Subject: New welding robot for our dealers

We are a specialist maker of welding machinery with our own foundry and machine shop, and we sell through dealers to small fabrication shops. They ask for a floor-mounted six-axis robot for MIG/MAG welding of steel frames. We expect to build 300 a year.

It should reach 1,420 mm from its vertical axis to the wrist centre and carry 6 kg. The wrist must hold load moments of 12 N m in roll and bend and 6 N m about the tool flange. One robot serves fixtures all round it, so the base should turn through at least 300 degrees, at 150 degrees a second or more. The torch must bend at least 70 degrees either way. Repeatability should be within 0.1 mm.

The robot carries its own wire: a 300 mm spool of 15 kg to ISO 544, and a 6.4 kg feeder on four M6 screws, 260 by 136 mm apart. The torch cable is 32 mm thick, may not bend tighter than 96 mm radius, and should stay under 1 m long. The tool face is ISO 9409-1-50-4-M6. Four M16 floor anchors stand on 340 by 470 mm, and the foot must fit a pad 600 mm square. Dressed, with a full spool, it may weigh 240 kg.

Our cabinet supplies 200 V and 3 kW. Workshops are dusty and full of spatter, so we ask for IP54. No axis may drop when power fails. If the base, shoulder or elbow overruns, something solid must stop it, and whatever is damaged must be replaceable.

Dealers service the robot on site with hand tools. At this volume we make no metal moulds or press tools, and two fitters with a hoist build each machine.

---

**What the arm has to hold**

Close to the worst static case is the arm stretched level, with the 6 kg centred 12 / (6 × 9.81) = 0.2 m beyond the wrist centre. With estimated link masses, the shoulder sees 9.81 × (17.5 × 0.30 + 25 × 0.63 + 7.5 × 1.05 + 3 × 1.27 + 6 × 1.44) = 405 N m. The elbow sees about 112 N m. The bend axis sees the 12 N m load plus about 1.3 N m from the wrist itself.

**1. Links that add up to 1,420 mm**

The shoulder stands 185 mm ahead of the vertical axis and 435 mm up. The upper arm is 595 mm, and the forearm runs 630 mm to the wrist centre, 115 mm above the elbow axis. Stretched out, that gives 185 + 595 + √(630² + 115²) = 1,420 mm.

The alternative is to keep the elbow drive at the shoulder and work the elbow through a linkage. That takes 7.4 kg off the elbow and saves 7.4 × 9.81 × 0.595 = 43 N m. The shoulder drive is rated at 580 N m and does not need the saving, and a linkage would restrict the elbow's 247 degrees of travel. The drive therefore sits on the elbow axis.

**2. Where the wire rides**

The spool, about 18 kg with its hub and cover, could ride on the elbow beside the feeder. That adds 18 × 9.81 × 0.6 = 106 N m at the shoulder and leaves only about 70 N m of rated torque. It goes on the turret. The feeder stays on the elbow, which keeps the torch cable to about 875 mm.

**3. A torch cable that cannot go through the wrist**

A hollow wrist would hide the cable, but a size 25 hollow reducer has a 20 mm bore and the cable is 32 mm. Larger units would put weight where it costs most. The cable arches outside instead, and the wrist stays solid and slim.

**4. A short wrist**

A twist motor in line with the flange would push the tool out by its 90 mm body. That adds 6 × 9.81 × 0.09 = 5.3 N m, so the bend axis would need 18.6 N m against its rated 16. Both 100 W wrist motors therefore lie across the forearm. One drives the bend reducer by belt. The other drives the twist by belt, a shaft on the bend axis and a pair of mitre gears. The controller cancels the twist that bending causes.

**5. Drives, axis by axis**

Cycloidal reducers carry the three large joints and strain-wave units the wrist, for low backlash. Ratings are after losses.

| Axis | Needs, N m | Motor × ratio, N m | Rated / peak, N m | Motor at top speed |
|---|---|---|---|---|
| Base | acceleration only | 6 × 121 = 726 | 580 / 1,500 | 175°/s, 3,530 rpm |
| Shoulder | 405 | 726 | 580 / 1,500 | 175°/s, 3,530 rpm |
| Elbow | 112 | 2.4 × 126 = 302 | 240 / 610 | 185°/s, 3,885 rpm |
| Roll | 13.3 | 0.64 × 75 = 48 | 35 / 95 | 330°/s, 4,125 rpm |
| Bend | 13.3 | 0.32 × 75 = 24 | 16 / 34 | 360°/s, 4,500 rpm |
| Twist | 6 | 0.32 × 50 = 16 | 11 / 32 | 600°/s, 5,000 rpm |

The large motors may run at 4,000 rpm and the others at 6,000. The main reducers are rated at 600 N m and the elbow's at 245. Each reducer's own bearings carry its link; at the bend axis a ball bearing in the far cheek helps. Every motor has a spring-applied brake: the shoulder's holds 12 × 121 = 1,452 N m, the elbow's 403, the roll's 97.5, the bend's 26 and the twist's 17.5.

**6. Iron below, aluminium above**

Base and turret are ductile iron, since their weight loads no lifting axis. Upper arm, elbow housing and forearm are A356-T6 hollow castings. The upper arm's waist is about 116 mm wide with 8 mm walls. Even the full 1,500 N m there gives only about 20 MPa, so stiffness sets the section.

**7. Stopping an overrun**

The base turns 330 degrees, with a hard stop 2 degrees beyond each end. At full reach and speed the moving inertia, motor rotor included, is about 77 kg m², so the energy is ½ × 77 × 3.05² = 360 J. The blow is estimated at 70 kN. A 30 mm peg under the turret meets polyurethane buffers on a tempered steel block, which is let into a channel so that its screws do not take the shear. Peg and block both come out for replacement.

The shoulder and elbow stops hide inside the joints. A lug on the upper arm passes over the reducer's screw heads and meets a steel segment held by the reducer's own case screws.

**8. Cables through turning joints**

- **Base:** two trunks roll in a loop round the central column.
- **Shoulder:** the harness enters the upper arm on the axis, so swinging only twists it.
- **Elbow:** conduits loop outside, under loose wraps against spatter.
- **Roll:** four wrist leads pass through a plastic tube and twist over 600 mm. That is 180 / 0.6 = 300 degrees a metre, and torsion cable allows 360.
- **Bend:** no motor lead crosses it.

**Making 300 a year without metal moulds**

- **Sand castings:** base and its side cover, turret, links, wrist body, belt covers and junction box. They have draft and cores, and stock where they are machined.
- **Laser-cut sheet and plate:** foot plate, brackets, covers and motor plates. Bends are simple.
- **Turned steel and aluminium:** shafts, flanges, stop peg and bearing cartridge.
- **Milled 42CrMo4:** stop block and segments.
- **Formed ABS:** spool cover. **Printed PA12:** shaft guard and lead tube.
- **Bought:** motors, reducers, belts, pulleys, mitre gears, bearings, seals, buffers, connectors, warning signs, feeder and torch.

**Building it with two fitters and a hoist**

1. Lay the turret upside down and fit the stop peg and base reducer. Lower the base on, screw it through its open underside, add the foot plate and turn the whole over.
2. Fit the base motor, then the shoulder reducer, motor and stop.
3. Hoist on the upper arm. A steel ring spreads its screws' load over the aluminium.
4. Build the elbow on the bench with both its drives, then mount it and the forearm.
5. Fit the wrist, its motors and belts. Motor plates slide in slots to tension the belts.
6. Draw the arm harness through, lay in the base loom, and close the covers.
7. Add feeder, spool and torch, then set the zeros.

For service, the wrist motors unplug through a hatch under the forearm. A two-pin gauge, still to be drawn, fits holes at each joint to restore its zero. Grease nipples and drains serve the three large reducers.

**Check against the brief**

- **Reach 1,420 mm:** met.
- **Payload 6 kg:** met; 405 of 580 N m at the shoulder.
- **Wrist moments:** met; 35, 16 and 11 N m rated.
- **Base turn and speed:** met; 330 degrees and 175 degrees a second. Above 3,000 rpm the motor is past its rated speed, so top speed is for short moves.
- **Torch bend:** met at 80 degrees, where the cable leaves on a 120 mm radius. Cable life is to be tested.
- **Repeatability 0.1 mm:** to be tested.
- **Torch cable under 1 m:** met, about 875 mm.
- **Spool, feeder and tool face:** met; the hub takes an S300 spool, the feeder's bracket has four M6 screws on 260 by 136 mm, and the flange four M6 threads on a 50 mm circle.
- **Anchors and pad:** met; the M16 anchors stand on 340 by 470 mm, and the foot is 520 mm square. The rear connectors overhang it.
- **Mass:** met by estimate, 205 kg; to be weighed.
- **200 V, 3 kW:** to be tested. The motors total 4.75 kW, more than the supply gives if they peak together. The controller therefore caps their combined draw at 3 kW, which may slow some moves.
- **IP54:** to be tested. Joints have lip seals and covers are bedded in gasket.
- **Holding without power:** met on all six axes.
- **Overrun stops:** provided on all three axes; a full-speed crash is to be tested. Replacement is missed: peg, block, buffers and segments come out, but the lugs are part of the upper arm's casting. They must become steel pieces let into the arm, which keeps the shear off their threads in the aluminium, and meet taller buffers; the size of both for a full-speed crash, and the room for them, have to be worked out.
- **Hand-tool service:** met for belts, motors and the base's stop. The arm must be propped before a shoulder or elbow motor comes out, as its brake goes with it. An adjustable prop for 1 kN must come with the robot, and isn't in the model yet; under the elbow of the level arm it carries 405 / 0.595 = 680 N while the shoulder motor is out. For the elbow motor it stands under the wrist end of the level forearm instead, and carries 112 / 0.63 = 178 N. Signs beside these motors, on the spool bracket and the elbow housing, call for it. The roll, bend and twist brakes act through their belts, so the torch must come off, or its weight be held, before one of these is slackened; a sign for this has to be added. The shoulder and elbow stops are missed, as the joint must be parted with a hoist to reach them. Question to the buyer: may dealers use a hoist for this one repair?

**Weak spots in this model**

- With feeder and torch fitted, the controller holds the elbow under 135 degrees once the upper arm leans back more than 15, and under 105 beyond 55. The torch bends past 80, up to 115, only while it is turned away from the inside of the bend.
- A full-speed base crash takes the peg to about its yield and may yield the base casting locally. That is why the base is ductile. Taller buffers must soften the blow until the casting stays whole; their height has to be worked out, and takes some of the 30 degrees of turn to spare.
- The small shoulder and elbow buffers take only slow overruns. After a crash, segment and screws are changed, and a badly dented lug means a new upper arm.
- The roll motor's plate can move out only 1.0 mm before its corners touch the housing. They must be rounded further, to free the full 1.5 mm that its slots allow.
- Reducer bolt circles must be agreed with the supplier before the castings are machined.

The model that follows has neither the steel lugs nor the taller buffers yet. I won't release it without the lugs and, on all three axes, the buffers, or before the question of the hoist is answered.

design.py (build123d, millimetres) builds the pieces and their assembly, and ends with product, the parts list, where each made piece names the folder of its shop programs. Its other words: bodies: what moves as one, the first standing still; joins: how the copies of a body hold; joints: a tree, each at 0 in the pose drawn; holds_by: the pair that keeps a setting, or hand, or load; couples: gears, screws, belts and cables; cables: drawn only; order: each copy with the way it comes from, and how far; show: about six seconds of the product at work; stands: false if it is held, hung or bolted down; mounted: what a wall, door or bench holds; yearly: how many are made in a year; spec: the ratings, loads, sizes and flows of such a product; drives: what moves each axis; tools: tool points with their payload; unit: two parts of one bought reducer or screw. Part 1 of 5:

FILE: design.py
"""Six-axis arc welding robot, 1420 mm reach, 6 kg, with wire feeder, spool and torch. The arm points to -x."""

import math
from bisect import bisect
from collections import namedtuple
from functools import cache
from itertools import accumulate

from build123d import *


# ---------------------------------------------------------------- axes and pose
SHOULDER_X, SHOULDER_Z = -185, 435
UPPER_ARM = 595
ELBOW_RISE = 115
FOREARM = 630
WRIST = 112
LEAN, DIP, BEND = 42, 7.5, 45  # upper arm back from upright, forearm below level, wrist below the forearm
J1_RANGE, J2_RANGE, J3_RANGE = (-165, 165), (-135, 75), (-77, 170)  # J2 from upright, J3 from square
J4_RANGE, J5_RANGE, J6_RANGE = (-180, 180), (-130, 130), (-360, 360)
OVERRUN = 2  # degrees from a software limit to its hard stop

# ---------------------------------------------------------------- threads and fits
PITCH = {3: 0.5, 4: 0.7, 5: 0.8, 6: 1, 8: 1.25, 10: 1.5, 12: 1.75, 16: 2, 25: 1.5, 32: 1.5}
CLEAR = {3: 3.4, 4: 4.5, 5: 5.5, 6: 6.6, 8: 9, 10: 11, 12: 13.5, 16: 18, 25: 25.5, 32: 32.5}
CAP_HEAD = {3: (5.5, 2.5), 4: (7, 3), 5: (8.5, 4), 6: (10, 5), 8: (13, 6), 10: (16, 8), 12: (18, 10), 16: (24, 14)}  # ISO 4762: head, key
SLIP = 0.04  # off a pilot's diameter
TIGHT = 0.02  # off the bore of a pressed pin or bearing ring
SNUG = 0.01  # on a shaft under a bearing's inner ring
RUN = 0.1  # running play inside a bought unit
LEAD = 0.5  # lead-in chamfer
SEAL_LEAD, RING_LEAD_L, LIP_LEAD_L = 20, 4.5, 1.5  # the angle of a lead-in that a seal passes, and its length for an O-ring and a lip seal
DRAFT = 1.2

Holes = namedtuple("Holes", "face points size depth")  # the face's normal points out of the metal


def ring_of(diameter, count, start=0):
    return [(diameter / 2 * math.cos(a), diameter / 2 * math.sin(a)) for a in (math.radians(start + 360 * k / count) for k in range(count))]


def corners(width, height, x=0, y=0):
    return [(x + i * width / 2, y + j * height / 2) for i, j in ((-1, -1), (1, -1), (1, 1), (-1, 1))]


def face_at(origin, normal, x=None):
    return Plane(origin, x_dir=x or ((0, 1, 0) if abs(normal[0]) > 0.99 else (1, 0, 0)), z_dir=normal)


def facing(plane, z):
    """The plane at height z over another, looking back at it."""
    return Plane(plane.origin + plane.z_dir * z, x_dir=plane.x_dir, z_dir=-plane.z_dir)


def radial(radius, angle, z):
    """A face on a cylinder about Z, looking outward."""
    way = Vector(math.cos(math.radians(angle)), math.sin(math.radians(angle)), 0)
    return Plane(way * radius + Vector(0, 0, z), x_dir=(0, 0, 1), z_dir=way)


X, Y, Z = (1, 0, 0), (0, 1, 0), (0, 0, 1)
FRONT, NEAR, DOWN = (-1, 0, 0), (0, -1, 0), (0, 0, -1)

# Each joint has a hole on either side; at its zero the two pins of the setting gauge go into both
MARK_D, MARK_DEPTH = 3, 4
# Hard stops of J1 to J3: a peg or lug lands on a polyurethane buffer, which a steel block backs
Buffer = namedtuple("Buffer", "d height stud stud_l")
J1_BUFFER, J2_BUFFER, J3_BUFFER = Buffer(40, 20, 8, 8), Buffer(15, 10, 4, 6), Buffer(10, 8, 4, 6)


def zero_mark(face):
    return Holes(face, [(0, 0)], MARK_D, MARK_DEPTH)


def stop_seat(joint, turn, way, radius, buffer, peg_d=0):
    """The seat of the buffer that a lug, turning that way, meets at that angle from the plane's x; the seat's x points away from the joint."""
    lug = Plane(joint.location * Rot(0, 0, turn))
    return Holes(Plane(lug.from_local_coords((radius, way * (peg_d / 2 + buffer.height))), x_dir=lug.x_dir, z_dir=-way * lug.y_dir), [(0, 0)], buffer.stud, buffer.stud_l + 2)


# ---------------------------------------------------------------- bought drives
# Cycloidal reducers: z = 0 is the seat of the case flange, the output looks along +z.
Cycloidal = namedtuple("Cycloidal", "flange flange_t pilot pilot_l case case_top circle screw out out_z out_circle out_screw sleeve motor_z ratio dowel grease_turn grease_way")
BIG_GEAR = Cycloidal(183, 20, 150, 16, 148, 44, 167, 8, 124, 50, 96, 10, 36, -55, 121, 10, 90, 39)
ELBOW_GEAR = Cycloidal(133, 16, 104, 14, 106, 36, 120, 6, 86, 42, 64, 8, 30, -78, 126, 6, 0, 28)
CASE_SCREWS, OUTPUT_SCREWS = 12, 9
PINION_D, PINION_Z = 24, 20
SEAL_RIM, SEAL_W = 16, 7  # lip seals 36 x 52 x 7 and 30 x 46 x 7
O_CORD, O_GROOVE_W, O_GROOVE_DEPTH, FACE_RING = 2.5, 3.4, 2, 44
DOWEL_L, DOWEL_TRAVEL = {6: 14, 10: 20}, 2  # the pilot centres a link, so the dowel that clocks it stands in a radial slot
NIPPLE_GAP = 10  # from the motor's side, for a grease gun's 15 mm coupler
DRAIN, DRAIN_PITCH, DRAIN_L = 10, 1, 8  # plugs DIN 906 M10 x 1
PLUG, PLUG_L = 6, 6
# Strain wave units: z = 0 is the input side of the flange.
Wave = namedtuple("Wave", "flange flange_t pilot pilot_l case case_top circle screw count out out_z out_circle out_count shaft shaft_l bore ratio")
ROLL_GEAR = Wave(112, 8, 90, 13, 90, 17.5, 102, 5, 8, 78, 20, 56, 8, 32, 11, 20, 50)
WRIST_GEAR = Wave(79, 6, 48, 4, 63, 26.5, 71, 4, 6, 44, 29, 24, 6, 8, 12.5, 0, 50)
# Servo motors: z = 0 is the flange face, the shaft looks along +z.
Servo = namedtuple("Servo", "frame corner flange_t pilot pilot_l circle screw body brake encoder shaft shaft_l rotor brake_d encoder_d plug plug_out plug_turn")
MAIN_SERVO = Servo(130, 165, 12, 110, 5, 145, 8, 125, 30, 35, 22, 55, 70, 100, 86, 24, 84, 0)
ELBOW_SERVO = Servo(80, 104, 8, 70, 3, 90, 5, 102, 33, 30, 19, 35, 44, 78, 76, 18, 56, 0)
ROLL_SERVO = Servo(60, 80, 6, 50, 3, 70, 4, 60, 23, 22, 11, 24, 30, 50, 42, 10, 30, 25)
WRIST_SERVO = Servo(40, 54, 4, 30, 2.5, 46, 4, 52, 20, 18, 8, 21, 20, 35, 32, 8, 22, 45)
MOTOR_PANEL, MOTOR_BOSS = (66, 36, 3), (30, 2)  # the 130 frame has a sunk panel on each bevel, four tie screws, and a boss on its end
KEY_W, KEY_H = 6, 2.5
# Parallel keys DIN 6885 A; the hollow J4 shaft has a shallow seat.
Key = namedtuple("Key", "width length sunk")
KEY_3, KEY_4, KEY_HOLLOW, KEY_PLAY = Key(3, 8, 1.8), Key(4, 10, 2.5), Key(3, 8, 1.2), 0.2
SET_SCREW_L = 4
# Ball bearings: bore, outside, width.
B698, B6002, B6805, B6810 = (8, 19, 6), (15, 32, 9), (25, 37, 7), (50, 65, 7)
# Mitre gears, module 1.
MITRE_TEETH, MITRE_FACE, MITRE_BACK, MITRE_HUB, MITRE_BORE, MITRE_SET = 25, 5.3, 23, 20, 8, 19
SHIM_D, SHIM_T = 14, 0.5  # DIN 988, chosen to set the mesh
# HTD 5M belts, 9 wide, and their pulleys.
BELT_PITCH, BELT_W, BELT_T, PITCH_LINE = 5, 9, 1.7, 0.57
GROOVE_W, GROOVE_DEPTH, TIP_ROUND, TEETH_L, RIM_T, RIM_H = 3.3, 2.2, 0.5, 10.5, 1, 2.5
Pulley = namedtuple("Pulley", "teeth bore boss boss_l key")
WRIST_SMALL, WRIST_LARGE = Pulley(16, 8, 10.5, 1, KEY_3), Pulley(24, 8, 10.5, 1, KEY_3)
ROLL_SMALL, ROLL_LARGE = Pulley(20, 11, 14, 1, KEY_4), Pulley(30, 25, 28.5, 9, KEY_HOLLOW)
MOTOR_PULLEY_Z, MOTOR_KEY_Z, WAVE_KEY_Z = 22, 15, 5.5  # from the motor's flange, and from the end of a wave generator's shaft
PLATE_T, SLOT_TRAVEL = 4, 3

# ---------------------------------------------------------------- base
FOOT, FOOT_T, FOOT_R = 520, 12, 20
FOOT_WAY = 160  # a driver reaches the J1 output screws through the foot plate
DRUM_R, DRUM_WALL, DRUM_H, FLOOR_TOP = 165, 8, 273, 28
COLLAR_X, COLLAR_R, COLLAR_LOW, COLLAR_LIP = -13, 180, 200, 11  # the collar stands out toward the front
COLLAR_FOOT = (148, 142)  # radius and height at which its underside has run into the drum
COLUMN_R, COLUMN_TOP, COLUMN_WALL = 74, 217, 11
BOX_X, BOX_W, BOX_TOP = 230, 176, 204
BOX_MID, PORT_W, PORT_H = 108, 144, 156
WINDOW_X, WINDOW_Z, WINDOW_W, WINDOW_H = -40, 155, 170, 140
SIDE_MID, SIDE_Z, SIDE_W, SIDE_H, SIDE_R, SIDE_EDGE, SIDE_GAP = -108, 146, 298, 208, 66, 5, 3
SIDE = Plane(Pos(0, 0, SIDE_Z) * Rot(0, 0, SIDE_MID) * Plane.YZ.location)  # the side cover's y is up, its z points outward
BULGE_R, BULGE_OUT, BULGE_BAND, BULGE_DROP = 166, 23, 156, 8  # its face is a cylinder round an axis further out, and falls off above and below this band
SIDE_BACK, SIDE_WALL, SIDE_RIM, SIDE_BOSS = 80, 5.5, 6.5, 9
LABEL_MID, LABEL_Z, LABEL_W, LABEL_H, LABEL_R, LABEL_T = -90, 183, 104, 80, 4, 0.8
PEDESTAL = (150, 220, 144)  # inner end, top and width
# The stop of J1 is a block of tempered steel, let into a channel in the pedestal, whose walls take the shear off its screws
BLOCK_X, BLOCK_W, BLOCK_R, BLOCK_Z, BLOCK_PLAY, BLADE_L, BLADE_R = (180, 262), 90, 4, (210, 230, 273), 0.1, 52, 3
BLOCK_CHANNEL = (170, -BLOCK_W / 2, 242, BLOCK_W / 2, 11)
BLOCK_HOLES, BLOCK_GRIP, BLOCK_SPOT = Holes(Plane.XY.offset(BLOCK_Z[0]), corners(24, 66, 205), 10, 28), 9, 18
PEG_AT, PEG_D, PEG_LOW = 228, 30, 237  # the stop peg under the turret's nose
PEG_TOP, PEG_PLAY, PEG_SPOT = 310, 0.15, 38
PEG_GROOVE, PEG_GROOVE_W, PEG_GROOVE_Z = 27, 8, 297  # a set screw in this groove holds it, so that it can be changed after a crash
J1_STOPS = [stop_seat(face_at((0, 0, BLOCK_Z[2] - J1_BUFFER.d / 2), Z, FRONT), limit + way * OVERRUN, way, PEG_AT, J1_BUFFER, PEG_D) for way, limit in zip((-1, 1), J1_RANGE)]
PANEL_T, PANEL_W, PANEL_H = 4, 172, 184
SOCKET_CUT, SOCKET_PITCH, LEVERS = (65, 35), (83, 32), (112, 57)  # Han 10B bulkhead housings
SOCKET_YS, SOCKET_Z = (-40, 40), 143
DOOR_Z, DOOR_CUT, DOOR, DOOR_T = 57, (112, 48), (140, 56), 2
BOARD, BOARD_CORNER, BOARD_T, BOARD_PITCH, BOARD_GAP, BOARD_PLUG_X = (104, 44), 2, 1.6, (96, 36), 8, 36
CELL_X, CELL_Y, CELL_PEGS, CELL_PEG_D = 12, 10, ((-2.75, -6), (-49.23, 6)), 2.64  # two Keystone 2460 holders
J1_SEAT = face_at((0, 0, 263), DOWN)
J1_FACE = J1_SEAT.origin.Z - BIG_GEAR.out_z
OUTPUT_GRIP, OUTPUT_SPOT = 19, 22
BASE_REAR = face_at((BOX_X, 0, BOX_MID), X)
ANCHORS = Holes(Plane.XY.offset(FOOT_T), corners(340, 470), 16, FOOT_T)
ANCHOR_L, ANCHOR_WASHER_T = 60, 3  # the studs are set in the floor, and drawn from there up
FOOT_HOLES = Holes(facing(Plane.XY, FOOT_T), ring_of(280, 8, 22.5), 10, FLOOR_TOP - FOOT_T + 3)  # the base is screwed to the plate from below
FOOT_SCREWS, FOOT_SINK, FOOT_HEAD = FOOT_HOLES._replace(face=facing(Plane.XY, 0), depth=FOOT_T), 23.4, 22.4  # countersunk heads to ISO 10642
J1_OUTPUT = Holes(facing(Plane.XY, J1_FACE - OUTPUT_GRIP), ring_of(BIG_GEAR.out_circle, OUTPUT_SCREWS), BIG_GEAR.out_screw, OUTPUT_GRIP)
Trunk = namedtuple("Trunk", "d radius y")  # its radius round the column, and its place in the turret's riser
TRUNKS, TRUNK_Z, TRUNK_TURN = (Trunk(24, 139, 13), Trunk(20, 107, -17)), 61, -100
TRUNK_CLAMP, TRUNK_CLAMP_STEP, TRUNK_CLAMP_R = (-28, 32, 20, 48), (-20, 21), 122  # both ends from its screw, width, height; the step passes the turret's hub
TRUNK_HOLE = Holes(FOOT_HOLES.face, ring_of(2 * TRUNK_CLAMP_R, 1, -TRUNK_TURN), 6, FOOT_HOLES.depth)
# The old grease of J1 leaves under the carrier's middle, by a plug behind the side cover
J1_DRAIN = Holes(radial(COLUMN_R + 1, -100, 203), [(0, 0)], DRAIN, 12)
J1_WAYS = [J1_DRAIN._replace(size=8, depth=COLUMN_R + 1), Holes(Plane.XY.offset(J1_FACE), [(0, 0)], 8, 15)]
BASE_MARK = zero_mark(radial(math.sqrt(COLLAR_R**2 - COLLAR_X**2), 90, DRUM_H - 8))
BASE_BOND = Holes(face_at((205, BOX_W / 2, 92), Y), [(0, 0)], 5, 11)
PANEL_HOLES = Holes(BASE_REAR, [(i * 80, z) for i in (-1, 1) for z in (-72, 0, 72)], 5, 10)
SIDE_SPOTS, SIDE_GRIP, SIDE_SPOT = corners(94, 76), 11, 12  # degrees and mm from the middle of the side cover
SIDE_HOLES = [Holes(radial(DRUM_R, SIDE_MID + a, SIDE_Z + z), [(0, 0)], 5, DRUM_WALL + 3) for a, z in SIDE_SPOTS]
SIDE_SCREWS = [Holes(Plane(SIDE.location.inverse() * holes.face.offset(SIDE_GRIP).location), holes.points, holes.size, SIDE_GRIP) for holes in SIDE_HOLES]
SOCKET_HOLES = Holes(Plane.XY.offset(PANEL_T), [p for y in SOCKET_YS for p in corners(*SOCKET_PITCH[::-1], y, SOCKET_Z - BOX_MID)], 4, PANEL_T + 2)
DOOR_SPOTS = [(-63, 0), (63, 0)]
DOOR_HOLES = Holes(Plane.XY.offset(PANEL_T), [(x, DOOR_Z - BOX_MID) for x, _ in DOOR_SPOTS], 4, PANEL_T + 2)
EARTH_HOLE = Holes(Plane.XY.offset(PANEL_T), [(0, -10)], 5, PANEL_T + 2)

# ---------------------------------------------------------------- turret
DISC_R, DISC_LOW, DISC_TOP = 190, 281, 296
HUB_R, PAD_R = 98, 87
BARREL_R, BARREL_NEAR, BARREL_FAR = 110, -28, 94
SNOUT_R, SNOUT_ROOT, SNOUT_EDGE, SNOUT_TOP, SNOUT_FALL = 32, 178, 9, 326, 0.19  # the disc runs out into a round nose, whose top falls away from under the shoulder
NECK_FRONT, NECK_LOW = -150, 277
NECK_ROOM = [(-150, 319), (-87, 319), (-87, 385)]
RECESS_R, SKIRT_R, GEAR_ROOM_R = 87, 94, 56
DECK_Z = 295  # milled flats on the disc
SPOOL_FLAT, HOOD_FLAT, MOTOR_FLAT = (-112, -200, 108, -102), (88, -54, 200, 54), (-68, -96, 96, 96)
RISER_X, RISER, RISER_MOUTH = 135, (40, 84, 14), (52, 96, 12)  # the harness comes up here, and the inserts of its base connectors pass
GROMMET_L, GROMMET_TOP = 10, 3
J2_SEAT = face_at((SHOULDER_X, 50, SHOULDER_Z), Y)
PEG_AXIS = face_at((-PEG_AT, 0, 0), Z)
PEG_SCREW = Holes(Plane(PEG_AXIS.location * radial(SNOUT_R, 140, PEG_GROOVE_Z).location), [(0, 0)], 6, 20)
PEG_SCREW_L = 16
HOOD_W, HOOD_H, HOOD_L, HOOD_FOOT, HOOD_T = 52, 50, 96, 20, 2
SPOOL_FOOT = Holes(Plane.XY.offset(DECK_Z), [(x, -122) for x in (-42, 18, 78)], 8, 26)
# Four lifting eyes stand round the centre of mass, for a four-leg sling
NEAR_EYES, FAR_EYES = (Holes(Plane.XY.offset(DECK_Z), points, 10, 20) for points in ([(-92, -124), (134, -116)], [(-86, 155), (86, 155)]))
EYE_SEAT = 28
HOOD_HOLES = Holes(Plane.XY.offset(DECK_Z), corners(HOOD_W + 24, 68, RISER_X, 0), 5, 22)
SEAL_LAND, SEAL_LAND_Z = (156, 169), 282  # the dust seal runs here
HANGER_TURNS, HANGER_SEAT = (-88, -104), (-23, -13, 35, 13, 4.5)  # two clamps carry the trunks under the disc
HANGER_HOLES = Holes(facing(Plane.XY, SEAL_LAND_Z), [p for turn in HANGER_TURNS for p in ring_of(2 * TRUNK_CLAMP_R, 1, -turn)], 6, 18)
TURRET_MARKS = [zero_mark(radial(DISC_R, 90, (DISC_LOW + DISC_TOP) / 2)), zero_mark(face_at((SHOULDER_X - BARREL_R + 1.5, 80, SHOULDER_Z), FRONT))]


def hanger(turn):
    return Plane(Rot(0, 0, turn) * Pos(TRUNK_CLAMP_R, 0, SEAL_LAND_Z) * Rot(180, 0, 0))


def case_holes(seat, gear):
    return Holes(seat, ring_of(gear.circle, CASE_SCREWS, 15), gear.screw, 17)


def motor_holes(seat, gear, servo):
    return Holes(facing(seat, gear.motor_z), ring_of(servo.circle, 4, 45), servo.screw, 2 * servo.screw)


def grease_holes(seat, gear, servo):
    """The inlet of a reducer's grease, which leaves on the output side"""
    return Holes(facing(seat, gear.motor_z), ring_of(servo.frame + 2 * NIPPLE_GAP, 1, gear.grease_turn), 6, 8)


# ---------------------------------------------------------------- spool
SPOOL = face_at((240, -195, 590), NEAR)
SHELL_R, SHELL_H, SHELL_T, SHELL_DRAFT, SHELL_EDGE = 172, 136, 2.65, 3, 12  # the wall is what a 4.5 sheet draws down to
TIP_AT, TIP_R, BACK_T, RIM_GAP, LOCATOR_R = 200, 42, 3, 0.6, 33
EAR_TURN, EAR_OUT, EAR_W = 46, 222, 56
VENT_TURN, VENT_STEP, VENT_W, VENT_L, VENT_R, VENT_Z = 128, 16, 8, 70, 3.5, 70
MAST_Y, MAST_T, MAST_BEND, MAST_FOOT, MAST_X, MAST_HEAD = -160, 8, 10, -106, (-62, 100), 48
MAST_EDGES = ((-14, 462), (100, 345), (170, 425))  # knees of the front and of the rear edge
SPINDLE_D, SPINDLE_SCREWS = 70, ring_of(48, 3, 90)
SPACER_L = MAST_Y - MAST_T - SPOOL.origin.Y
REEL_D, REEL_W, REEL_BORE, REEL_Z = 300, 100, 50.5, 21  # spool S300 to ISO 544
REEL_HUB, REEL_PIN_AT, REEL_PIN_D, REEL_PIN_HOLE = 50, 44.5, 9, 10
POST_D = 12  # a post takes a second knob at the cover's tip
OUTLET_D, OUTLET_ALONG, OUTLET_Z = 16, 110, 70

# ---------------------------------------------------------------- upper arm: x from J2 to J3, z across the robot
ARM_MID, ARM_FACE, ARM_SEAT = 132, 97, 100
ARM_ROWS = [(x, -w, w, near, far, 5, ARM_MID) for x, w, near, far in (
    (-100, 100, 94, 170), (10, 100, 94, 170), (70, 92, 94, 170), (138, 77, 93, 168), (192, 69, 71, 166), (300, 62, 68, 164),
    (425, 58, 70, 163), (488, 62, 93, 164), (550, 72, 94, 165), (590, 76, 94, 165), (671, 76, 94, 165))]
ARM_ROOM = [(x, -w, w, near, far, 5, ARM_MID) for x, w, near, far in (
    (-91, 91, 116, 156), (10, 91, 116, 156), (70, 83, 116, 157), (156, 66, 110, 158), (206, 60, 83, 157), (300, 54, 76, 156),
    (415, 50, 80, 155), (472, 53, 107, 154), (550, 62, 114, 153), (590, 66, 114, 153), (661, 66, 114, 153))]
# The stops of J2 and J3 lie inside the joints' skirts: a lug on the arm's hub runs over the heads of the reducer's case screws, and a steel segment under longer ones carries both buffers.
# At each end a thin tail runs on under the next case screw, whose button head the lug passes.
# turn: the segment's middle on the reducer's seat; reach: from there to a buffer's face
Stop = namedtuple("Stop", "width height grip tail spot screws turn reach buffer limits arm")
J2_STOP = Stop(18, 25, 15, 4, 14, 3, 75, 49, J2_BUFFER, J2_RANGE, 270 + sum(J2_RANGE) / 2)
J3_STOP = Stop(13, 21, 10, 3, 10.5, 2, 210, 36, J3_BUFFER, J3_RANGE, 270 - sum(J3_RANGE) / 2)
LUG_GAP = 1.5
TAIL_END = 8  # degrees from a tail's screw to its end
Hub = namedtuple("Hub", "x gear flat grip opening cap cap_z cap_circle ring stop")
J2_HUB = Hub(0, BIG_GEAR, 118, 14, 126, 154, 165, 141, (74, 118), J2_STOP)
J3_HUB = Hub(UPPER_ARM, ELBOW_GEAR, 84, 12, 88, 114, 161, 101, (43, 85), J3_STOP)
CAP_T, CAP_SCREWS = 3, 6
CLAMP_RING_T = 5  # a steel ring spreads the output screws' preload over the casting
HUB_RELIEF, HUB_RELIEF_Z = 36, 104  # the reducers bear on their bolt rings only
ARM_DRAINS = Holes(facing(Plane.XY, HUB_RELIEF_Z), [(0, 0), (UPPER_ARM, 0)], DRAIN, 14)  # grease outlets of J2 and J3
# The harness runs inside the arm: in through the shoulder cap, on the J2 axis, and out through a plate in the near face below the elbow.
HARNESS_D = 22
PORT = face_at((380, 0, 76), DOWN)
PORT_PLATE, PORT_T, PORT_GLAND = (64, 88, 6), 6, (0, 24)
PORT_SEAT, PORT_WAY, PORT_WALL = (66, 130, 9), (36, 76, 14), 10
PORT_HOLES = Holes(PORT, corners(50, 68), 4, PORT_WALL + 2)
ARM_BOND, BOND_SEAT = Holes(Plane.XY.offset(115), [(-25, 0)], 5, 8), 16  # under the shoulder cap
ARM_MARKS = [zero_mark(face_at((0, -100, 120), NEAR)), zero_mark(face_at((UPPER_ARM, 76, 120), Y))]


def hub_holes(hub):
    return Holes(face_at((hub.x, 0, ARM_SEAT + hub.grip), Z), ring_of(hub.gear.out_circle, OUTPUT_SCREWS), hub.gear.out_screw, hub.grip)


def segment_screws(hub):
    gear, stop = hub.gear, hub.stop
    return Holes(Plane.XY.offset(gear.flange_t + stop.grip), ring_of(gear.circle, CASE_SCREWS, 180 * (1 - stop.screws) / CASE_SCREWS)[:stop.screws], gear.screw, stop.grip)


def tail_turn(stop):
    return 180 * (1 + stop.screws) / CASE_SCREWS


def tail_screws(hub):
    gear, stop = hub.gear, hub.stop
    return Holes(Plane.XY.offset(gear.flange_t + stop.tail), [p for way in (-1, 1) for p in ring_of(gear.circle, 1, way * tail_turn(stop))], gear.screw, stop.tail)


def segment_seats(hub):
    gear, stop = hub.gear, hub.stop
    return [stop_seat(Plane.XY.offset(gear.flange_t + stop.height - stop.buffer.d / 2), -way * stop.reach, way, gear.circle / 2, stop.buffer) for way in (-1, 1)]


def beside_segment(seat, hub):
    """The case screws that bear on the reducer's flange itself."""
    tail = hub.stop.turn + tail_turn(hub.stop)
    return case_holes(seat, hub.gear)._replace(points=ring_of(hub.gear.circle, CASE_SCREWS, tail)[1:-hub.stop.screws - 1])


Lug = namedtuple("Lug", "on inner outer half tip")


def stop_lug(hub):
    gear, stop = hub.gear, hub.stop
    side, swing = stop.width / 2 - 1, (stop.limits[1] - stop.limits[0]) / 2 + OVERRUN
    return Lug(Plane(Pos(hub.x, 0) * Rot(0, 0, stop.turn + 180 - stop.arm)), gear.circle / 2 - side, gear.circle / 2 + side, 180 - stop.reach - swing, ARM_SEAT - gear.out_z + gear.flange_t + gear.screw + LUG_GAP)


def cap_holes(hub):
    return Holes(face_at((hub.x, 0, hub.cap_z), Z), ring_of(hub.cap_circle, CAP_SCREWS, 30), 5, 15)


# ---------------------------------------------------------------- elbow housing: origin on J3, forearm toward -x
ELBOW_FRONT, ELBOW_REAR, ELBOW_TOP, ELBOW_STOCK = -168, 20, 186, 4
ELBOW_ROWS = [(x, low, top, -far, near, n, 0) for x, low, top, near, far, n in (
    (ELBOW_FRONT - ELBOW_STOCK, 51, 179, 64, 64, (2, 2)), (-150, 48, 182, 68, 66, (2.1, 2)), (-124, 46, 188, 88, 67, (3, 2.6)), (-96, 47, 190, 103, 68, (4.5, 3.5)),
    (-40, 60, 190, 106, 68, (5, 4)), (ELBOW_REAR + ELBOW_STOCK, 70, 190, 106, 67, (5, 4)))]
ELBOW_ROOM = [(x, low, top, -far, near, n, 0) for x, low, top, near, far, n in (
    (-131, 61, 170, 64, 56, (2.4, 2.2)), (-116, 58, 172, 85, 59, (3.2, 2.6)), (-94, 46, 173, 95, 60, (4.2, 3.3)), (-75, 36, 173, 97, 60, (4.4, 3.4)), (-55, 52, 173, 98, 60, (5, 3.8)),
    (-38, 68, 173, 98, 60, (5, 4)), (-20, 78, 173, 98, 60, (5, 4)))]
# The knuckle is round below J3 and swells upward into the head; its rows run from the bottom up.
KNUCKLE_R, KNUCKLE_DRUM, KNUCKLE_FAR, KNUCKLE_SKIRT, KNUCKLE_RECESS = 79, 76, 94, 68, 62
KNUCKLE_ROWS = [(z, -rear, front, -far, near, n, 0) for z, rear, front, near, far, n in (
    (-KNUCKLE_R, 79, 79, 64, 62, 6), (16, 77, 87, 80, 62, (6, 5.6)), (36, 69, 102, 94, 63, (5.6, 5)), (54, 55, 117, 101, 63, (5.2, 4.2)), (68, 36, 124, 104, 63, (4.8, 3.6)),
    (78, 18, 126, 104, 62, (4.6, 3.2)), (112, 10, 124, 100, 58, (4.2, 3)))]
J3_SEAT = face_at((0, ARM_SEAT - ELBOW_GEAR.out_z, 0), Y)
J4_SEAT = face_at((-152, 0, ELBOW_RISE), FRONT, Z)
J4_RECESS, J4_PILOT_L, J4_CORED, J4_WAY = 114, 16, 82, 34
BULKHEAD = face_at((-8, 0, 0), X)  # its x is the robot's y, its y is up
BULKHEAD_T = 12
BELT_ROOM, BELT_ROOM_R = (-93, 83, 36, 173), 20
ROLL_MOTOR_AT, ROLL_WINDOW, WINDOW_R = (-58, 128), 64, 6.5
LEAD_HOLE_AT, LEAD_HOLE_D, LEAD_TUBE_D, LEAD_TUBE_BORE = (16, 152), 22, 25, 18
REAR_EDGE = 74  # the rear face is milled down to here
REAR_COVER, REAR_COVER_R, REAR_COVER_T = (-103, 75, 52, 185), 24, 4
J4_HOLES = Holes(J4_SEAT, ring_of(ROLL_GEAR.circle, ROLL_GEAR.count, 22.5), ROLL_GEAR.screw, 14)
ROLL_PLATE, ROLL_PLATE_R, ROLL_SLOTS = (64, 88), 15, corners(24, 74)
ROLL_PLATE_HOLES = Holes(BULKHEAD, [(ROLL_MOTOR_AT[0] + u, ROLL_MOTOR_AT[1] + v) for u, v in ROLL_SLOTS], 4, BULKHEAD_T + 2)
# Two screws with large washers keep the outer ring of the J4 drive shaft's bearing in its seat
RETAINER_CIRCLE, RETAINER_TURN, RETAINER_D, RETAINER_T = 46, 120, 12, 1
RETAINER_HOLES = Holes(BULKHEAD, [(u, ELBOW_RISE + v) for u, v in ring_of(RETAINER_CIRCLE, 2, RETAINER_TURN)], 4, BULKHEAD_T + 2)
REAR_HOLES = Holes(face_at((ELBOW_REAR, 0, 0), X), [(-88, 173), (-90, 85), (-45, 179), (43, 160), (43, 100)], 4, 10)
# The flat cover guards the J4 belt and steadies the cable tube; the leads meet the arm harness in a box behind it.
BOX_PLAN, BOX_CORNERS, BOX_DEPTH, BOX_WALL, BOX_FLOOR, BOX_FLANGE, BOX_DRAFT, BOX_STOCK = (-99, 79, 37, 173), (38, 10), 40, 4, 6, 4, 3, 2
REAR_SOCKET = (-18, 140)
LEAD_CLAMP, LEAD_CLAMP_AT, LEAD_CLAMP_PITCH, LEAD_HEIGHT = (10, 28, 24), (-21, ELBOW_RISE), 20, 17
COUPLINGS, COUPLINGS_AT, COUPLINGS_PITCH, COUPLING_STEP = (25, 46, 28), (-52.5, ELBOW_RISE), 28, 11
COVER_BOND = Holes(Plane.XY.offset(REAR_COVER_T), [(20, 92)], 5, REAR_COVER_T + 2)
PULLEY_ACCESS = Holes(Plane.XY.offset(ELBOW_TOP), [(BULKHEAD.origin.X + ROLL_LARGE.boss_l + RIM_T + TEETH_L / 2, 0)], PLUG, 15)  # over the J4 pulley's set screw
ELBOW_MARKS = [zero_mark(face_at((KNUCKLE_R - 1, 80, 0), X)), zero_mark(face_at((-162, 64.5, ELBOW_RISE), Y))]
# The signs that call for the prop are on the spool bracket and in a cast seat over the J3 motor, so that they stay when a motor is changed
SIGN, SIGN_T, SIGN_SEAT = (50, 40, 4), 0.8, (54, 44, 4)
SHOULDER_SIGN, ELBOW_SIGN = face_at((0, MAST_Y - MAST_T, 395), NEAR), face_at((-10, -104.5, 127), NEAR)
FEEDER_Y = -14
FEEDER_PAD = Holes(Plane.XY.offset(ELBOW_TOP), corners(110, 60, -55, FEEDER_Y), 8, 22)  # four M8 on 110 x 60
Gland = namedtuple("Gland", "size across bore")  # conduit glands M25 and M32 x 1.5
ELBOW_GLAND, HOOD_GLAND, GLAND_H = Gland(25, 29, 19), Gland(32, 41, 24), 24
ELBOW_OUTLET, OUTLET_BOSS = Holes(face_at((-104, 70, ELBOW_RISE), Y), [(0, 0)], ELBOW_GLAND.size, 16), 40
SWIVEL_R, SWIVEL_D, SWIVEL_CUFF, SWIVEL_TURN = 24, 26, 8, 152  # an elbow fitting turns the J3 leads forward and down

# ---------------------------------------------------------------- J4 shafts, along J4_SEAT
ROLL_FLANGE_D, ROLL_FLANGE_Z, ROLL_SPIGOT, ROLL_SPIGOT_L = 130, (18.5, 34), 74, 4
ROLL_SOCKET_D, ROLL_SHAFT_D = 42, 28
GUARD_WALL, GUARD_GAP, GUARD_PLAY = 1.8, 2, 0.4
TUBE_D, TUBE_BORE, TUBE_L, TUBE_SEAT, TUBE_GRIP, TUBE_PLAY = 18, 14, 197, 17, 0.08, 0.6
WRIST_LEAD_D, WRIST_LEADS, J3_LEAD_D = 4.5, corners(5.2, 5.2), 7
FOREARM_CIRCLE = ring_of(118, 4, -12) + ring_of(118, 4, 12)  # in pairs, where a straight driver passes the fork's flats
FOREARM_PIN_CIRCLE, FOREARM_PIN_TURN, FOREARM_PIN_D = 112, 135, 6

# ---------------------------------------------------------------- forearm: origin at the wrist centre, elbow toward +x
FOREARM_END = FOREARM + J4_SEAT.origin.X - ROLL_FLANGE_Z[1]
FOREARM_FLANGE_T, FOREARM_NECK, FOREARM_GROOVE = 10, 48, 5
NOSE_R, CHEEK_IN, CHEEK_OUT, FORK_ROOT, FORK_R, FOREARM_STOCK = 52, 41, 51, 88, 10, 2
FORK = (-NOSE_R - 2 * FORK_R, -CHEEK_IN, FORK_ROOT, CHEEK_IN, FORK_R)  # milled, as the wrist swings close between the cheeks
FOREARM_ROWS = [(x, -w, w, -h, h, n, 0) for x, w, h, n in (
    (-NOSE_R, 62, 53, 5), (10, 62, 53, 5), (170, 62, 53, 5), (210, 60, 50, 4.6), (252, 50, 45, 3), (292, 43, 43, 2), (360, 44, 44, 2), (FOREARM_END - 6, 46, 46, 2))]
FOREARM_ROOM = [(x, -w, w, -h, h, n, 0) for x, w, h, n in (
    (FORK_ROOT + 5, 42, 44, 5), (170, 42, 44, 5), (210, 42, 41, 4.2), (252, 40, 37, 2.7), (292, 35, 35, 2), (360, 36, 36, 2), (FOREARM_END - 20, 35, 35, 2), (FOREARM_END + 40, 35, 35, 2))]
J5_SEAT = face_at((0, -55, 0), Y)
NEAR_CHEEK, FAR_CHEEK = face_at((0, -CHEEK_OUT, 0), NEAR), face_at((0, CHEEK_OUT, 0), Y)
J5_MOTOR_X, J6_MOTOR_X, MOTOR_WINDOW = 115, 160, (48, 44)
WRIST_PLATE, WRIST_SLOTS = (48, 70), [(-12, 28), (12, 28), (0, -28)]
Cover = namedtuple("Cover", "end screws")
NEAR_COVER, FAR_COVER = Cover(176, corners(92, 70, 108)), Cover(214, [(62, -35), (62, 35), (198, -28), (198, 28)])
COVER_R, COVER_H, COVER_WALL, COVER_CORNER, COVER_EDGE, COVER_DRAFT, COVER_BOSS, COVER_GRIP, COVER_SPOT = 47.5, 28, 4, 16, 5, 4, 8, 16, 8
J5_HOLES = Holes(facing(J5_SEAT, WRIST_GEAR.flange_t), ring_of(WRIST_GEAR.circle, WRIST_GEAR.count), WRIST_GEAR.screw, 11)
FOREARM_HOLES = Holes(face_at((FOREARM_END - FOREARM_FLANGE_T, 0, 0), FRONT, Z), FOREARM_CIRCLE, 5, FOREARM_FLANGE_T)
FOREARM_DOWEL = FOREARM_HOLES._replace(points=ring_of(FOREARM_PIN_CIRCLE, 1, FOREARM_PIN_TURN), size=FOREARM_PIN_D - TIGHT)
# A hatch in the underside opens on the wrist motors' sockets
BELLY, HATCH_T = facing(Plane.XY, -49), 4
HATCH, HATCH_FLAT, HATCH_OPENING, HATCH_CLAMP_X = (92, -43.5, 196, 43.5, 8), (88, -56, 228, 56, 8), (100, -32, 188, 32, 8), 181
HATCH_HOLES = Holes(BELLY, corners(72, 74, 144), 4, 10)
FOREARM_MARKS = [zero_mark(face_at((FOREARM_END - FOREARM_FLANGE_T / 2, ROLL_FLANGE_D / 2, 0), Y)), zero_mark(face_at((0, -45, 50.5), Z))]
CHEEKS = ((NEAR_CHEEK, J5_MOTOR_X, NEAR_COVER), (FAR_CHEEK, J6_MOTOR_X, FAR_COVER))


def plate_holes(cheek, motor_x):
    return Holes(cheek, [(motor_x + u, v) for u, v in WRIST_SLOTS], 4, 12)


def cover_holes(cheek, cover):
    return Holes(cheek, cover.screws, 4, 16)


# ---------------------------------------------------------------- wrist: origin at the wrist centre, z along J6, y along J5
BALL_R, WRIST_NOSE_R, WRIST_NOSE, WRIST_SPOT = 46, 40, 70, 66
WRIST_NEAR, WRIST_FAR, CROSS_BORE, CROSS_FLOOR = -28, 30, 33, -20
J6_BEARING_Z, GEAR_WAY = 30, 28
J6_SEAT = Plane.XY.offset(WRIST_NOSE)
J6_HOLES = Holes(J6_SEAT, ring_of(WRIST_GEAR.circle, WRIST_GEAR.count), WRIST_GEAR.screw, 10)
J5_OUTPUT = Holes(face_at((0, CROSS_FLOOR, 0), Y), ring_of(WRIST_GEAR.out_circle, WRIST_GEAR.out_count), WRIST_GEAR.screw, 6)
J5_AXIS = face_at((0, 0, 0), Y)
CARTRIDGE_Z, CARTRIDGE_NOSE, CARTRIDGE_COLLAR = (25, 52, 59), 26, 54
CARTRIDGE_HOLES = Holes(J5_AXIS.offset(WRIST_FAR), ring_of(41, 4, 45), 3, 9)
COUPLING_D, TWIST_COLLAR, BEVEL_COLLAR, COUPLING_GAP = 14.8, 18, 11, 1
BEVEL_SEAL, BEVEL_WAY = (8, 16, 5), 13
CIRCLIP_T, CIRCLIP_W, CIRCLIP_GROOVE, CIRCLIP_GROOVE_W = 1.2, 3.2, 33.7, 1.3  # DIN 472 for a 32 bore
GEAR_PLUGS = [Holes(radial(BALL_R, turn, 0), [(0, 0)], PLUG, 9) for turn in (0, 180)]  # fill and drain of the mitre gears' grease
WRIST_MARKS = [zero_mark(radial(BALL_R, -25, 0)), zero_mark(radial(WRIST_NOSE_R, 90, WRIST_NOSE - 6))]
# Tool flange to ISO 9409-1-50-4-M6
FLANGE_D, FLANGE_CIRCLE, FLANGE_RECESS, FLANGE_RECESS_L, FLANGE_LIP, FLANGE_GRIP, FLANGE_EDGE = 63, 50, 31.5, 6, 2, 3, 2
TOOL_HOLES = Holes(Plane.XY.offset(WRIST), ring_of(FLANGE_CIRCLE, 4, 45), 6, 10)
TOOL_PIN, TOOL_PIN_D = (FLANGE_CIRCLE / 2, 0), 6
FLANGE_MARK = zero_mark(radial(FLANGE_D / 2, 90, WRIST - 6))

# ---------------------------------------------------------------- torch and feeder
BRACKET_T, BRACKET_W, BRACKET_BEND, BRACKET_LEG, BRACKET_END = 10, 56, 20, 110, 258
BRACKET_DISC, BRACKET_SUNK = 72, 2  # a recess centres the bracket on the flange's rim
TORCH_X, TORCH_D, TORCH_Z = 142, 40, (150, 196, 254, 358)
CLAMP_L, CLAMP_TOP, CLAMP_SLIT, CLAMP_R = 40, 178, 2, 3
CLAMP_Z = TORCH_Z[2] - CLAMP_L  # the torch's collar seats on the clamp
TORCH_KEY_W, TORCH_KEY_R, TORCH_KEY_L = 6, 21.5, 8  # and its key sets which way the neck points
CLAMP_FOOT = Holes(face_at((BRACKET_LEG, 0, CLAMP_Z + CLAMP_L / 2), FRONT), [(-18, 0), (18, 0)], 6, 12)
CLAMP_DOWEL_D, CLAMP_DOWEL_DROP = 6, 13  # two dowels under these screws set the clamp on the bracket, one in a hole and one in a slot
CLAMP_CROSS = Holes(face_at((170, -BRACKET_W / 2, CLAMP_Z + CLAMP_L / 2), NEAR), [(0, -10), (0, 10)], 5, BRACKET_W / 2)
BELLOWS, BELLOWS_PITCH = 4, 8  # the folds of the shock sensor's cuff
NECK_D, NECK_R, NECK_BEND, NECK_RUN, NOZZLE_L, STICK_OUT = 17, 120, 48, 50, 68, 15
SADDLE_X, SADDLE_W, SADDLE_H, SADDLE_WING, SADDLE_T = (-238, 44), 104, 36, 28, 4
FEEDER_X, FEEDER_W, FEEDER_Z, FEEDER_TOP, FEEDER_HUMP = (-215, 22), 140, 236, 424, 447
FEEDER_FEET = corners(260, 136, sum(SADDLE_X) / 2, FEEDER_Y)
FEEDER_WINDOW, WIRE_Z = (-106, 332, 100, 76), 316
FEEDER_NOTCH, FEEDER_HEADS = (28, 20, 5), (-190, -12)  # the finger notch under the window, and the case's two screw heads


# ================================================================ modelling features
def outline(points):
    return Face(Wire.make_polygon([(*p, 0) for p in points]))


def rounded_box(x0, y0, x1, y1, radius):
    sketch = outline([(x0, y0), (x1, y0), (x1, y1), (x0, y1)])
    return sketch.fillet_2d(radius, sketch.vertices()) if radius else sketch


def centred(width, height, radius=0, x=0, y=0):
    return rounded_box(x - width / 2, y - height / 2, x + width / 2, y + height / 2, radius)


def disc(diameter, x=0, y=0):
    return Face(Wire.make_circle(diameter / 2, Plane((x, y, 0))))


def hexagon(across):
    return outline(ring_of(across / math.cos(math.pi / 6), 6))


def sector(inner, outer, half):
    """The part of a ring between two radii that lies within so many degrees of +x."""
    rim = lambda r: [Vector(r, 0).rotate(Axis.Z, turn) for turn in (-half, 0, half)]
    a, b = rim(outer), rim(inner)[::-1]
    return Face(Wire([Edge.make_three_point_arc(*a), Edge.make_line(a[2], b[0]), Edge.make_three_point_arc(*b), Edge.make_line(b[2], a[0])]))


def belt_line(r0, r1, apart):
    """The taut outline round a circle at the origin and another along x."""
    c = (r0 - r1) / apart
    s = math.sqrt(1 - c * c)
    a, b, d, e = (r0 * c, r0 * s), (r0 * c, -r0 * s), (apart + r1 * c, -r1 * s), (apart + r1 * c, r1 * s)
    return Face(Wire([Edge.make_three_point_arc(a, (-r0, 0), b), Edge.make_line(b, d), Edge.make_three_point_arc(d, (apart + r1, 0), e), Edge.make_line(e, a)]))


def lathe(profile, on=Plane.XY, mode=Mode.ADD):
    """Revolves corners (r, z), or (r, z, fillet), about the plane's normal."""
    sketch = outline([p[:2] for p in profile])
    for r, z, radius in (p for p in profile if len(p) > 2):
        sketch = sketch.fillet_2d(radius, [sketch.vertices().sort_by_distance((r, z, 0))[0]])
    revolve(on.location * Rot(90, 0, 0) * sketch, Axis(on.origin, on.z_dir), mode=mode)


def pad(sketch, start, end, on=Plane.XY, mode=Mode.ADD):
    extrude(on.offset(start) * sketch, end - start, dir=on.z_dir, mode=mode)


def pocket(sketch, start, end, on=Plane.XY):
    pad(sketch, start, end, on, Mode.SUBTRACT)


def drafted(sketch, start, end, on=Plane.XY, mode=Mode.ADD, angle=DRAFT):
    """An extrusion that narrows from start to end."""
    face = on.offset(start) * sketch
    if face.normal_at().dot(on.z_dir) * (end - start) < 0:
        face = -face
    extrude(face, abs(end - start), taper=angle, mode=mode)


def wedge(low, high, half, on=Plane.XY):
    """A slab from low to high over the plane at y = +-half, which swells by one degree of draft toward the parting y = 0."""
    swell = half * math.tan(math.radians(1))
    across = Plane(on.origin, x_dir=Y, z_dir=Vector(Y).cross(on.z_dir))
    return Solid.extrude(across.offset(-400) * outline([(-half, low), (0, low - swell), (half, low), (half, high), (0, high + swell), (-half, high)]), across.z_dir * 800)


def bore(holes, diameter, depth, above=0):
    extrude([holes.face.offset(above) * disc(diameter, *p) for p in holes.points], depth + above, dir=-holes.face.z_dir, mode=Mode.SUBTRACT)


def drill_point(holes, diameter, depth):
    add([Solid.make_cone(diameter / 2, 0, 0.3 * diameter, Plane(holes.face.from_local_coords((*p, -depth)), z_dir=-holes.face.z_dir)) for p in holes.points], mode=Mode.SUBTRACT)


def tap(holes):
    bore(holes, holes.size, holes.depth, above=0.5)


def drill(holes):
    bore(holes, CLEAR[holes.size], holes.depth + 0.5, above=0.5)


def plain_hole(holes):
    bore(holes, holes.size, holes.depth, above=1.5)


def key_top(diameter, key):
    return diameter / 2 + key.width - key.sunk


def key_outline(key, width=None):
    return belt_line((width or key.width) / 2, (width or key.width) / 2, key.length - key.width).translate(((key.width - key.length) / 2, 0))


def key_seat(diameter, key, z):
    """The floor of a key's seat on the +x side of a shaft, its x along the shaft."""
    return radial(diameter / 2 - key.sunk, 0, z)


def cut_key_seat(diameter, key, z):
    pocket(key_outline(key), 0, key.width, key_seat(diameter, key, z))


def fitted_key(diameter, key, z):
    """The key of a bought shaft."""
    pad(key_outline(key, key.width - SLIP / 2), 0, key.width, key_seat(diameter, key, z))


def cut_keyway(diameter, key, start, end):
    pocket(rounded_box(0, -key.width / 2, key_top(diameter, key) + KEY_PLAY, key.width / 2, 0), start, end)


def cut_key_slot(diameter, key, z):
    """An open slot in a socket, into which a keyed shaft plugs along -z until its key's middle is at z."""
    slot = belt_line(key.width / 2, key.width / 2, 20).translate(((key.width - key.length) / 2 - COUPLING_GAP, 0))
    pocket(slot, key.sunk - 0.5, 12, key_seat(diameter, key, z))


def dowel_slot(diameter, circle, turn=180, x=0):
    """The outline and the depth of the slot for a dowel on a circle round x"""
    slot = belt_line(diameter / 2, diameter / 2, DOWEL_TRAVEL).translate(((circle - DOWEL_TRAVEL) / 2, 0))
    return slot.rotate(Axis.Z, turn).translate((x, 0)), DOWEL_L[diameter] / 2 + 1


def spot_face(holes, diameter, height=8):
    bore(holes, diameter, 0, above=height)


def steps(*stations):
    """The profile of a stepped bore, from (diameter, z from, z to) in order along the axis."""
    return [(0, stations[0][1]), *(p for d, a, b in stations for p in ((d / 2, a), (d / 2, b))), (0, stations[-1][2])]


def lead_in(diameter, z, inward, on=Plane.XY):
    """Chamfers the mouth of a bore; inward is the way along z into it."""
    lathe([(0, z), (diameter / 2 + LEAD, z), (diameter / 2, z + inward * LEAD), (0, z + inward * LEAD)], on, Mode.SUBTRACT)

def seal_lead_in(diameter, length, z, inward, on):
    """A shallow cone at the mouth of a bore, wider than the seal that passes it."""
    lathe([(0, z), (diameter / 2 + length * math.tan(math.radians(SEAL_LEAD)), z), (diameter / 2, z + inward * length), (0, z + inward * length)], on, Mode.SUBTRACT)


def bent_strip(path, thickness, radius):
    """The section of a bent sheet: one face runs through the path's corners, the metal lies to its left."""
    points = [Vector(*p) for p in path]
    lefts = [Vector(-(b - a).Y, (b - a).X).normalized() for a, b in zip(points, points[1:])]
    moved = [p + (lefts[max(k - 1, 0)] + lefts[k] if 0 < k < len(lefts) else lefts[min(k, len(lefts) - 1)]) * thickness for k, p in enumerate(points)]
    sketch = outline([(p.X, p.Y) for p in points + moved[::-1]])
    for k in range(1, len(lefts)):
        inner, outer = (moved[k], points[k]) if lefts[k - 1].cross(lefts[k]).Z > 0 else (points[k], moved[k])
        for corner, r in ((inner, radius), (outer, radius + thickness)):
            sketch = sketch.fillet_2d(r, [sketch.vertices().sort_by_distance(corner)[0]])
    return sketch


def rolled(radius, width, height, corner, thickness):
    """A sheet with round corners, rolled round Z at that inner radius, its middle on +x."""
    def rim(r):
        spot = lambda u, v: Vector(r * math.cos(u / (radius + thickness / 2)), r * math.sin(u / (radius + thickness / 2)), v)
        a, b, edges = width / 2 - corner, height / 2 - corner, []
        for k, (u, v) in enumerate(((a, b), (-a, b), (-a, -b), (a, -b))):
            edges.append(Edge.make_spline([spot(u + corner * math.cos(t), v + corner * math.sin(t)) for t in (math.pi / 2 * (k + j / 6) for j in range(7))]))
            if k % 2:
                edges.append(Edge.make_line(spot(math.copysign(width / 2, u), v), spot(math.copysign(width / 2, u), -v)))
            else:
                edges.append(Edge.make_three_point_arc(*(spot(w, math.copysign(height / 2, v)) for w in (u, 0, -u))))
        return Wire(edges)
    skin = Solid.make_cylinder(radius + thickness, height + 10, Plane((0, 0, -height / 2 - 5), x_dir=FRONT, z_dir=Z)) - Solid.make_cylinder(radius, height + 10, Plane((0, 0, -height / 2 - 5), x_dir=FRONT, z_dir=Z))
    sides = Shell([Face.make_surface_from_curves(a, b) for a, b in zip(rim(radius - 3).edges(), rim(radius + thickness + 3).edges())])
    return min(Compound(skin.split(sides, Keep.ALL)).solids(), key=lambda s: -s.center().X)


def section(x, y0, y1, z0, z1, n, mid, slope):
    """A link's outline across x: y0 to y1 wide at the parting mid, z0 to z1 high, n for how full; both halves lean in by the draft."""
    y, half, edges = (y0 + y1) / 2, (y1 - y0) / 2, []
    for high, power in zip((z1 - mid, z0 - mid), n):
        lean = min(slope * abs(high), 0.6 * half)
        turns = [k * math.pi / 400 for k in range(401)]
        rise = [abs(math.sin(t)) ** (2 / power) if 0 < k < 400 else 0 for k, t in enumerate(turns)]
        fine = [Vector(x, y + (half - lean * r) * math.copysign(abs(math.cos(t)) ** (2 / power), math.cos(t)), mid + high * r) for t, r in zip(turns, rise)]
        run = [0, *accumulate((b - a).length for a, b in zip(fine, fine[1:]))]
        spots = [(bisect(run, s := run[-1] * k / 16) - 1, s) for k in range(1, 16)]
        points = [fine[0], *(fine[i] + (fine[i + 1] - fine[i]) * ((s - run[i]) / (run[i + 1] - run[i])) for i, s in spots), fine[-1]]
        ways = [Vector(0, -lean, way * high).normalized() * (run[-1] / 16) for way in (1, -1)]
        edges.append(Edge.make_spline(points, ways, parameters=list(range(17)), scale=False))
    return Wire(edges)


def barrel_end(row, depth, about):
    """Rows that close an end over depth, as a barrel about "y" or "z"."""
    x, y0, y1, z0, z1, n, mid = row
    y, out = (y0 + y1) / 2, []
    for f in (0.12, 0.2, 0.3, 0.4, 0.5, 0.6, 0.7, 0.8, 0.87, 0.93, 0.97, 0.99, 1):
        fy, fz = (1, f) if about == "y" else (f, 1 - (1 - f) ** 4 * 1.3)
        out.append((x + depth * (1 - math.sqrt(1 - f * f)), y + (y0 - y) * fy, y + (y1 - y) * fy, mid + (z0 - mid) * fz, mid + (z1 - mid) * fz, n, mid))
    return out


def even(rows):
    """Rows at even steps, on curves that pass through the given ones and never overshoot them."""
    flat = [(*r[:5], *(r[5] if isinstance(r[5], tuple) else (r[5], r[5])), r[6]) for r in rows]
    gaps = [math.hypot(b[0] - a[0], max(abs(v - u) for u, v in zip(a[1:5], b[1:5]))) for a, b in zip(flat, flat[1:])]
    rates = [[(v - u) / h for u, v in zip(a, b)] for a, b, h in zip(flat, flat[1:], gaps)]
    slopes = [rates[0], *([2 * p * q / (p + q) if p * q > 0 else 0 for p, q in zip(a, b)] for a, b in zip(rates, rates[1:])), rates[-1]]
    out, count = [], min(max(round(sum(gaps) / 15), 14), 44)
    for i in range(count):
        s, k = i * sum(gaps) / (count - 1), 0
        while k < len(gaps) - 1 and s > gaps[k]:
            s, k = s - gaps[k], k + 1
        t, h = s / gaps[k], gaps[k]
        r = [(1 + 2 * t) * (1 - t) ** 2 * a + t * (1 - t) ** 2 * h * p + t * t * (3 - 2 * t) * b + t * t * (t - 1) * h * q for a, b, p, q in zip(flat[k], flat[k + 1], slopes[k], slopes[k + 1])]
        out.append((*r[:5], (r[5], r[6]), r[7]))
    return out


def sculpted(rows, start=None, end=None, at=Plane.XY):
    """A smooth solid along x through rows (x, y0, y1, z0, z1, n, mid); start and end are (depth, about) for a barrel end."""
    rows = (barrel_end(rows[0], *start) if start else rows[:1]) + rows[1:-1] + (barrel_end(rows[-1], -end[0], end[1])[::-1] if end else rows[-1:])
    rows = even(rows)
    near = [(rows[max(k - 1, 0)], rows[min(k + 1, len(rows) - 1)]) for k in range(len(rows))]
    steep = [min(math.hypot(1, max(abs(b[1] - a[1]), abs(b[2] - a[2])) / (b[0] - a[0])), 4) for a, b in near]
    return Solid.make_loft([at * section(*r, math.tan(math.radians(1.5)) * s) for r, s in zip(rows, steep)])


def gear_seat(gear, servo):
    """The bores between a motor and its cycloidal reducer, (diameter, z from, z to): motor pilot, lip seal, way through."""
    seal = gear.motor_z + servo.pilot_l + 1
    return [(servo.pilot, gear.motor_z, seal), (gear.sleeve + SEAL_RIM, seal, seal + SEAL_W + 1), (gear.sleeve + 8, seal + SEAL_W + 1, -gear.pilot_l - 2), (gear.pilot, -gear.pilot_l - 2, 0)]


def cut_gear_seat(seat, gear, servo):
    lathe(steps(*gear_seat(gear, servo)), seat, Mode.SUBTRACT)
    seal_lead_in(gear.pilot, RING_LEAD_L, 0, -1, seat)
    seal_lead_in(gear.sleeve + SEAL_RIM, LIP_LEAD_L, gear_seat(gear, servo)[1][1], 1, seat)
    lead_in(servo.pilot, gear.motor_z, 1, seat)
    tap(case_holes(seat, gear))
    tap(motor_holes(seat, gear, servo))
    tap(grease_holes(seat, gear, servo))
    bore(grease_holes(seat, gear, servo), 5, gear.grease_way)


# ================================================================ castings: the body as moulded, its cores, then the machined piece
STOCK = 2.5
ACROSS = Plane.XZ  # the parting of base, turret and elbow; its z points to the near side


def collar(inset, top):
    """The collar, or with an inset the room in it, less the bay in which the side cover lies; both ends of the bay slope out."""
    gap, (foot_r, foot_z), out = SIDE_GAP + inset, COLLAR_FOOT, (-40, COLLAR_R + 20 - SIDE_BACK)
    half, tall = SIDE_W / 2 + gap, SIDE_H / 2 + gap
    bay = [SIDE.offset(SIDE_BACK + z) * rounded_box(-half - 0.3 * inset - 0.8 * z, -tall, half + 0.4 * (z + 10), tall + 0.02 * z, SIDE_R + gap) for z in out]
    return turned([(0, foot_z + inset / 2), (foot_r - inset, foot_z + inset / 2), (COLLAR_R - inset, COLLAR_LOW + inset / 4, 50 - inset), (COLLAR_R - inset, top, *[4] * bool(inset)), (0, top)]).translate((COLLAR_X, 0, 0)) \
        - Solid.make_loft([face.outer_wire() for face in bay], ruled=True)


@cache
def base_body():
    low, high = FOOT_T - STOCK, DRUM_H + STOCK - 0.5
    crown = collar(0, high + 10)
    with BuildPart() as part:
        pad(disc(2 * DRUM_R), low - 10, high + 10)
        add(crown)
        for way in (1, -1):
            drafted(rounded_box(100, low - 10, BOX_X + STOCK + 1, BOX_TOP, 4), 0, way * BOX_W / 2, ACROSS)
            drafted(rounded_box(PEDESTAL[0], BOX_TOP - 10, BOX_X - 0.5, PEDESTAL[1], 3), 0, way * PEDESTAL[2] / 2, ACROSS)
        add(wedge(low, high, COLLAR_R + 1), mode=Mode.INTERSECT)
    return part.part


@cache
def base_cores():
    """The cable room round the column with the connector box and the side window, and the hollow of the column"""
    inside, top = DRUM_R - DRUM_WALL, COLUMN_TOP + STOCK
    crown = collar(DRUM_WALL + 1, DRUM_H - COLLAR_LIP) - Solid.make_cylinder(COLUMN_R + 20, DRUM_H)
    with BuildPart() as room:
        lathe([(COLUMN_R + 12, FLOOR_TOP, 6), (inside, FLOOR_TOP, 3), (inside, DRUM_H + 40), (0, DRUM_H + 40), (0, top), (COLUMN_R, top, 3)])
        add(crown)
        pad(rounded_box(9 - BOX_W / 2, FLOOR_TOP - BOX_MID, BOX_W / 2 - 9, PORT_H / 2, 8), 120 - BOX_X, -16, BASE_REAR)
        pad(centred(PORT_W, PORT_H, 10), -20, 30, BASE_REAR)
        pad(centred(WINDOW_W, WINDOW_H, 35, WINDOW_X, WINDOW_Z), 95, DRUM_R + 25, ACROSS)
    with BuildPart() as hollow:
        under = J1_FACE - OUTPUT_GRIP - 2
        lathe([(0, -40), (COLUMN_R - 2, -40), (COLUMN_R - 2, 0), (COLUMN_R - COLUMN_WALL + 2, under, 4), (0, under)])
    return room.part, hollow.part


def make_base():
    with BuildPart() as part:
        add(base_body())
        add(base_cores(), mode=Mode.SUBTRACT)
        pocket(centred(600, 600), -20, FOOT_T)
        pocket(centred(600, 600), DRUM_H, DRUM_H + 20)
        pocket(centred(300, 300), 0, 20, BASE_REAR)
        lathe(steps((BIG_GEAR.out, J1_FACE, COLUMN_TOP), (2 * COLUMN_R + 10, COLUMN_TOP, COLUMN_TOP + 5)), mode=Mode.SUBTRACT)
        lead_in(BIG_GEAR.out, COLUMN_TOP, -1)
        drill(J1_OUTPUT)
        spot_face(J1_OUTPUT, OUTPUT_SPOT)
        pocket(rounded_box(*BLOCK_CHANNEL), BLOCK_Z[0], PEDESTAL[1] + 1)
        slot, depth = dowel_slot(BIG_GEAR.dowel, BIG_GEAR.out_circle)
        pocket(slot, J1_FACE - depth, J1_FACE)
        for holes in (*J1_WAYS, BASE_MARK):
            plain_hole(holes)
        for holes in (FOOT_HOLES, BLOCK_HOLES, TRUNK_HOLE, J1_DRAIN, BASE_BOND, PANEL_HOLES, *SIDE_HOLES):
            tap(holes)
    return part.part


def bulge(inset):
    """The side cover's face, or with an inset the roof of its room, all round its axis."""
    r, band, end = BULGE_R - inset, BULGE_BAND / 2, SIDE_H / 2 + 2
    falls = [Edge.make_tangent_arc((-r, way * band), (0, way), (BULGE_DROP - r, way * end)) for way in (1, -1)]
    rest = Wire.make_polygon([(BULGE_DROP - r, end, 0), (0, end, 0), (0, -end, 0), (BULGE_DROP - r, -end, 0)], close=False)
    return Solid.revolve(Face(Wire([Edge.make_line((-r, -band), (-r, band)), *falls, *rest.edges()])), 360, Axis.Y).rotate(Axis.Y, -90).translate((0, 0, BULGE_OUT))
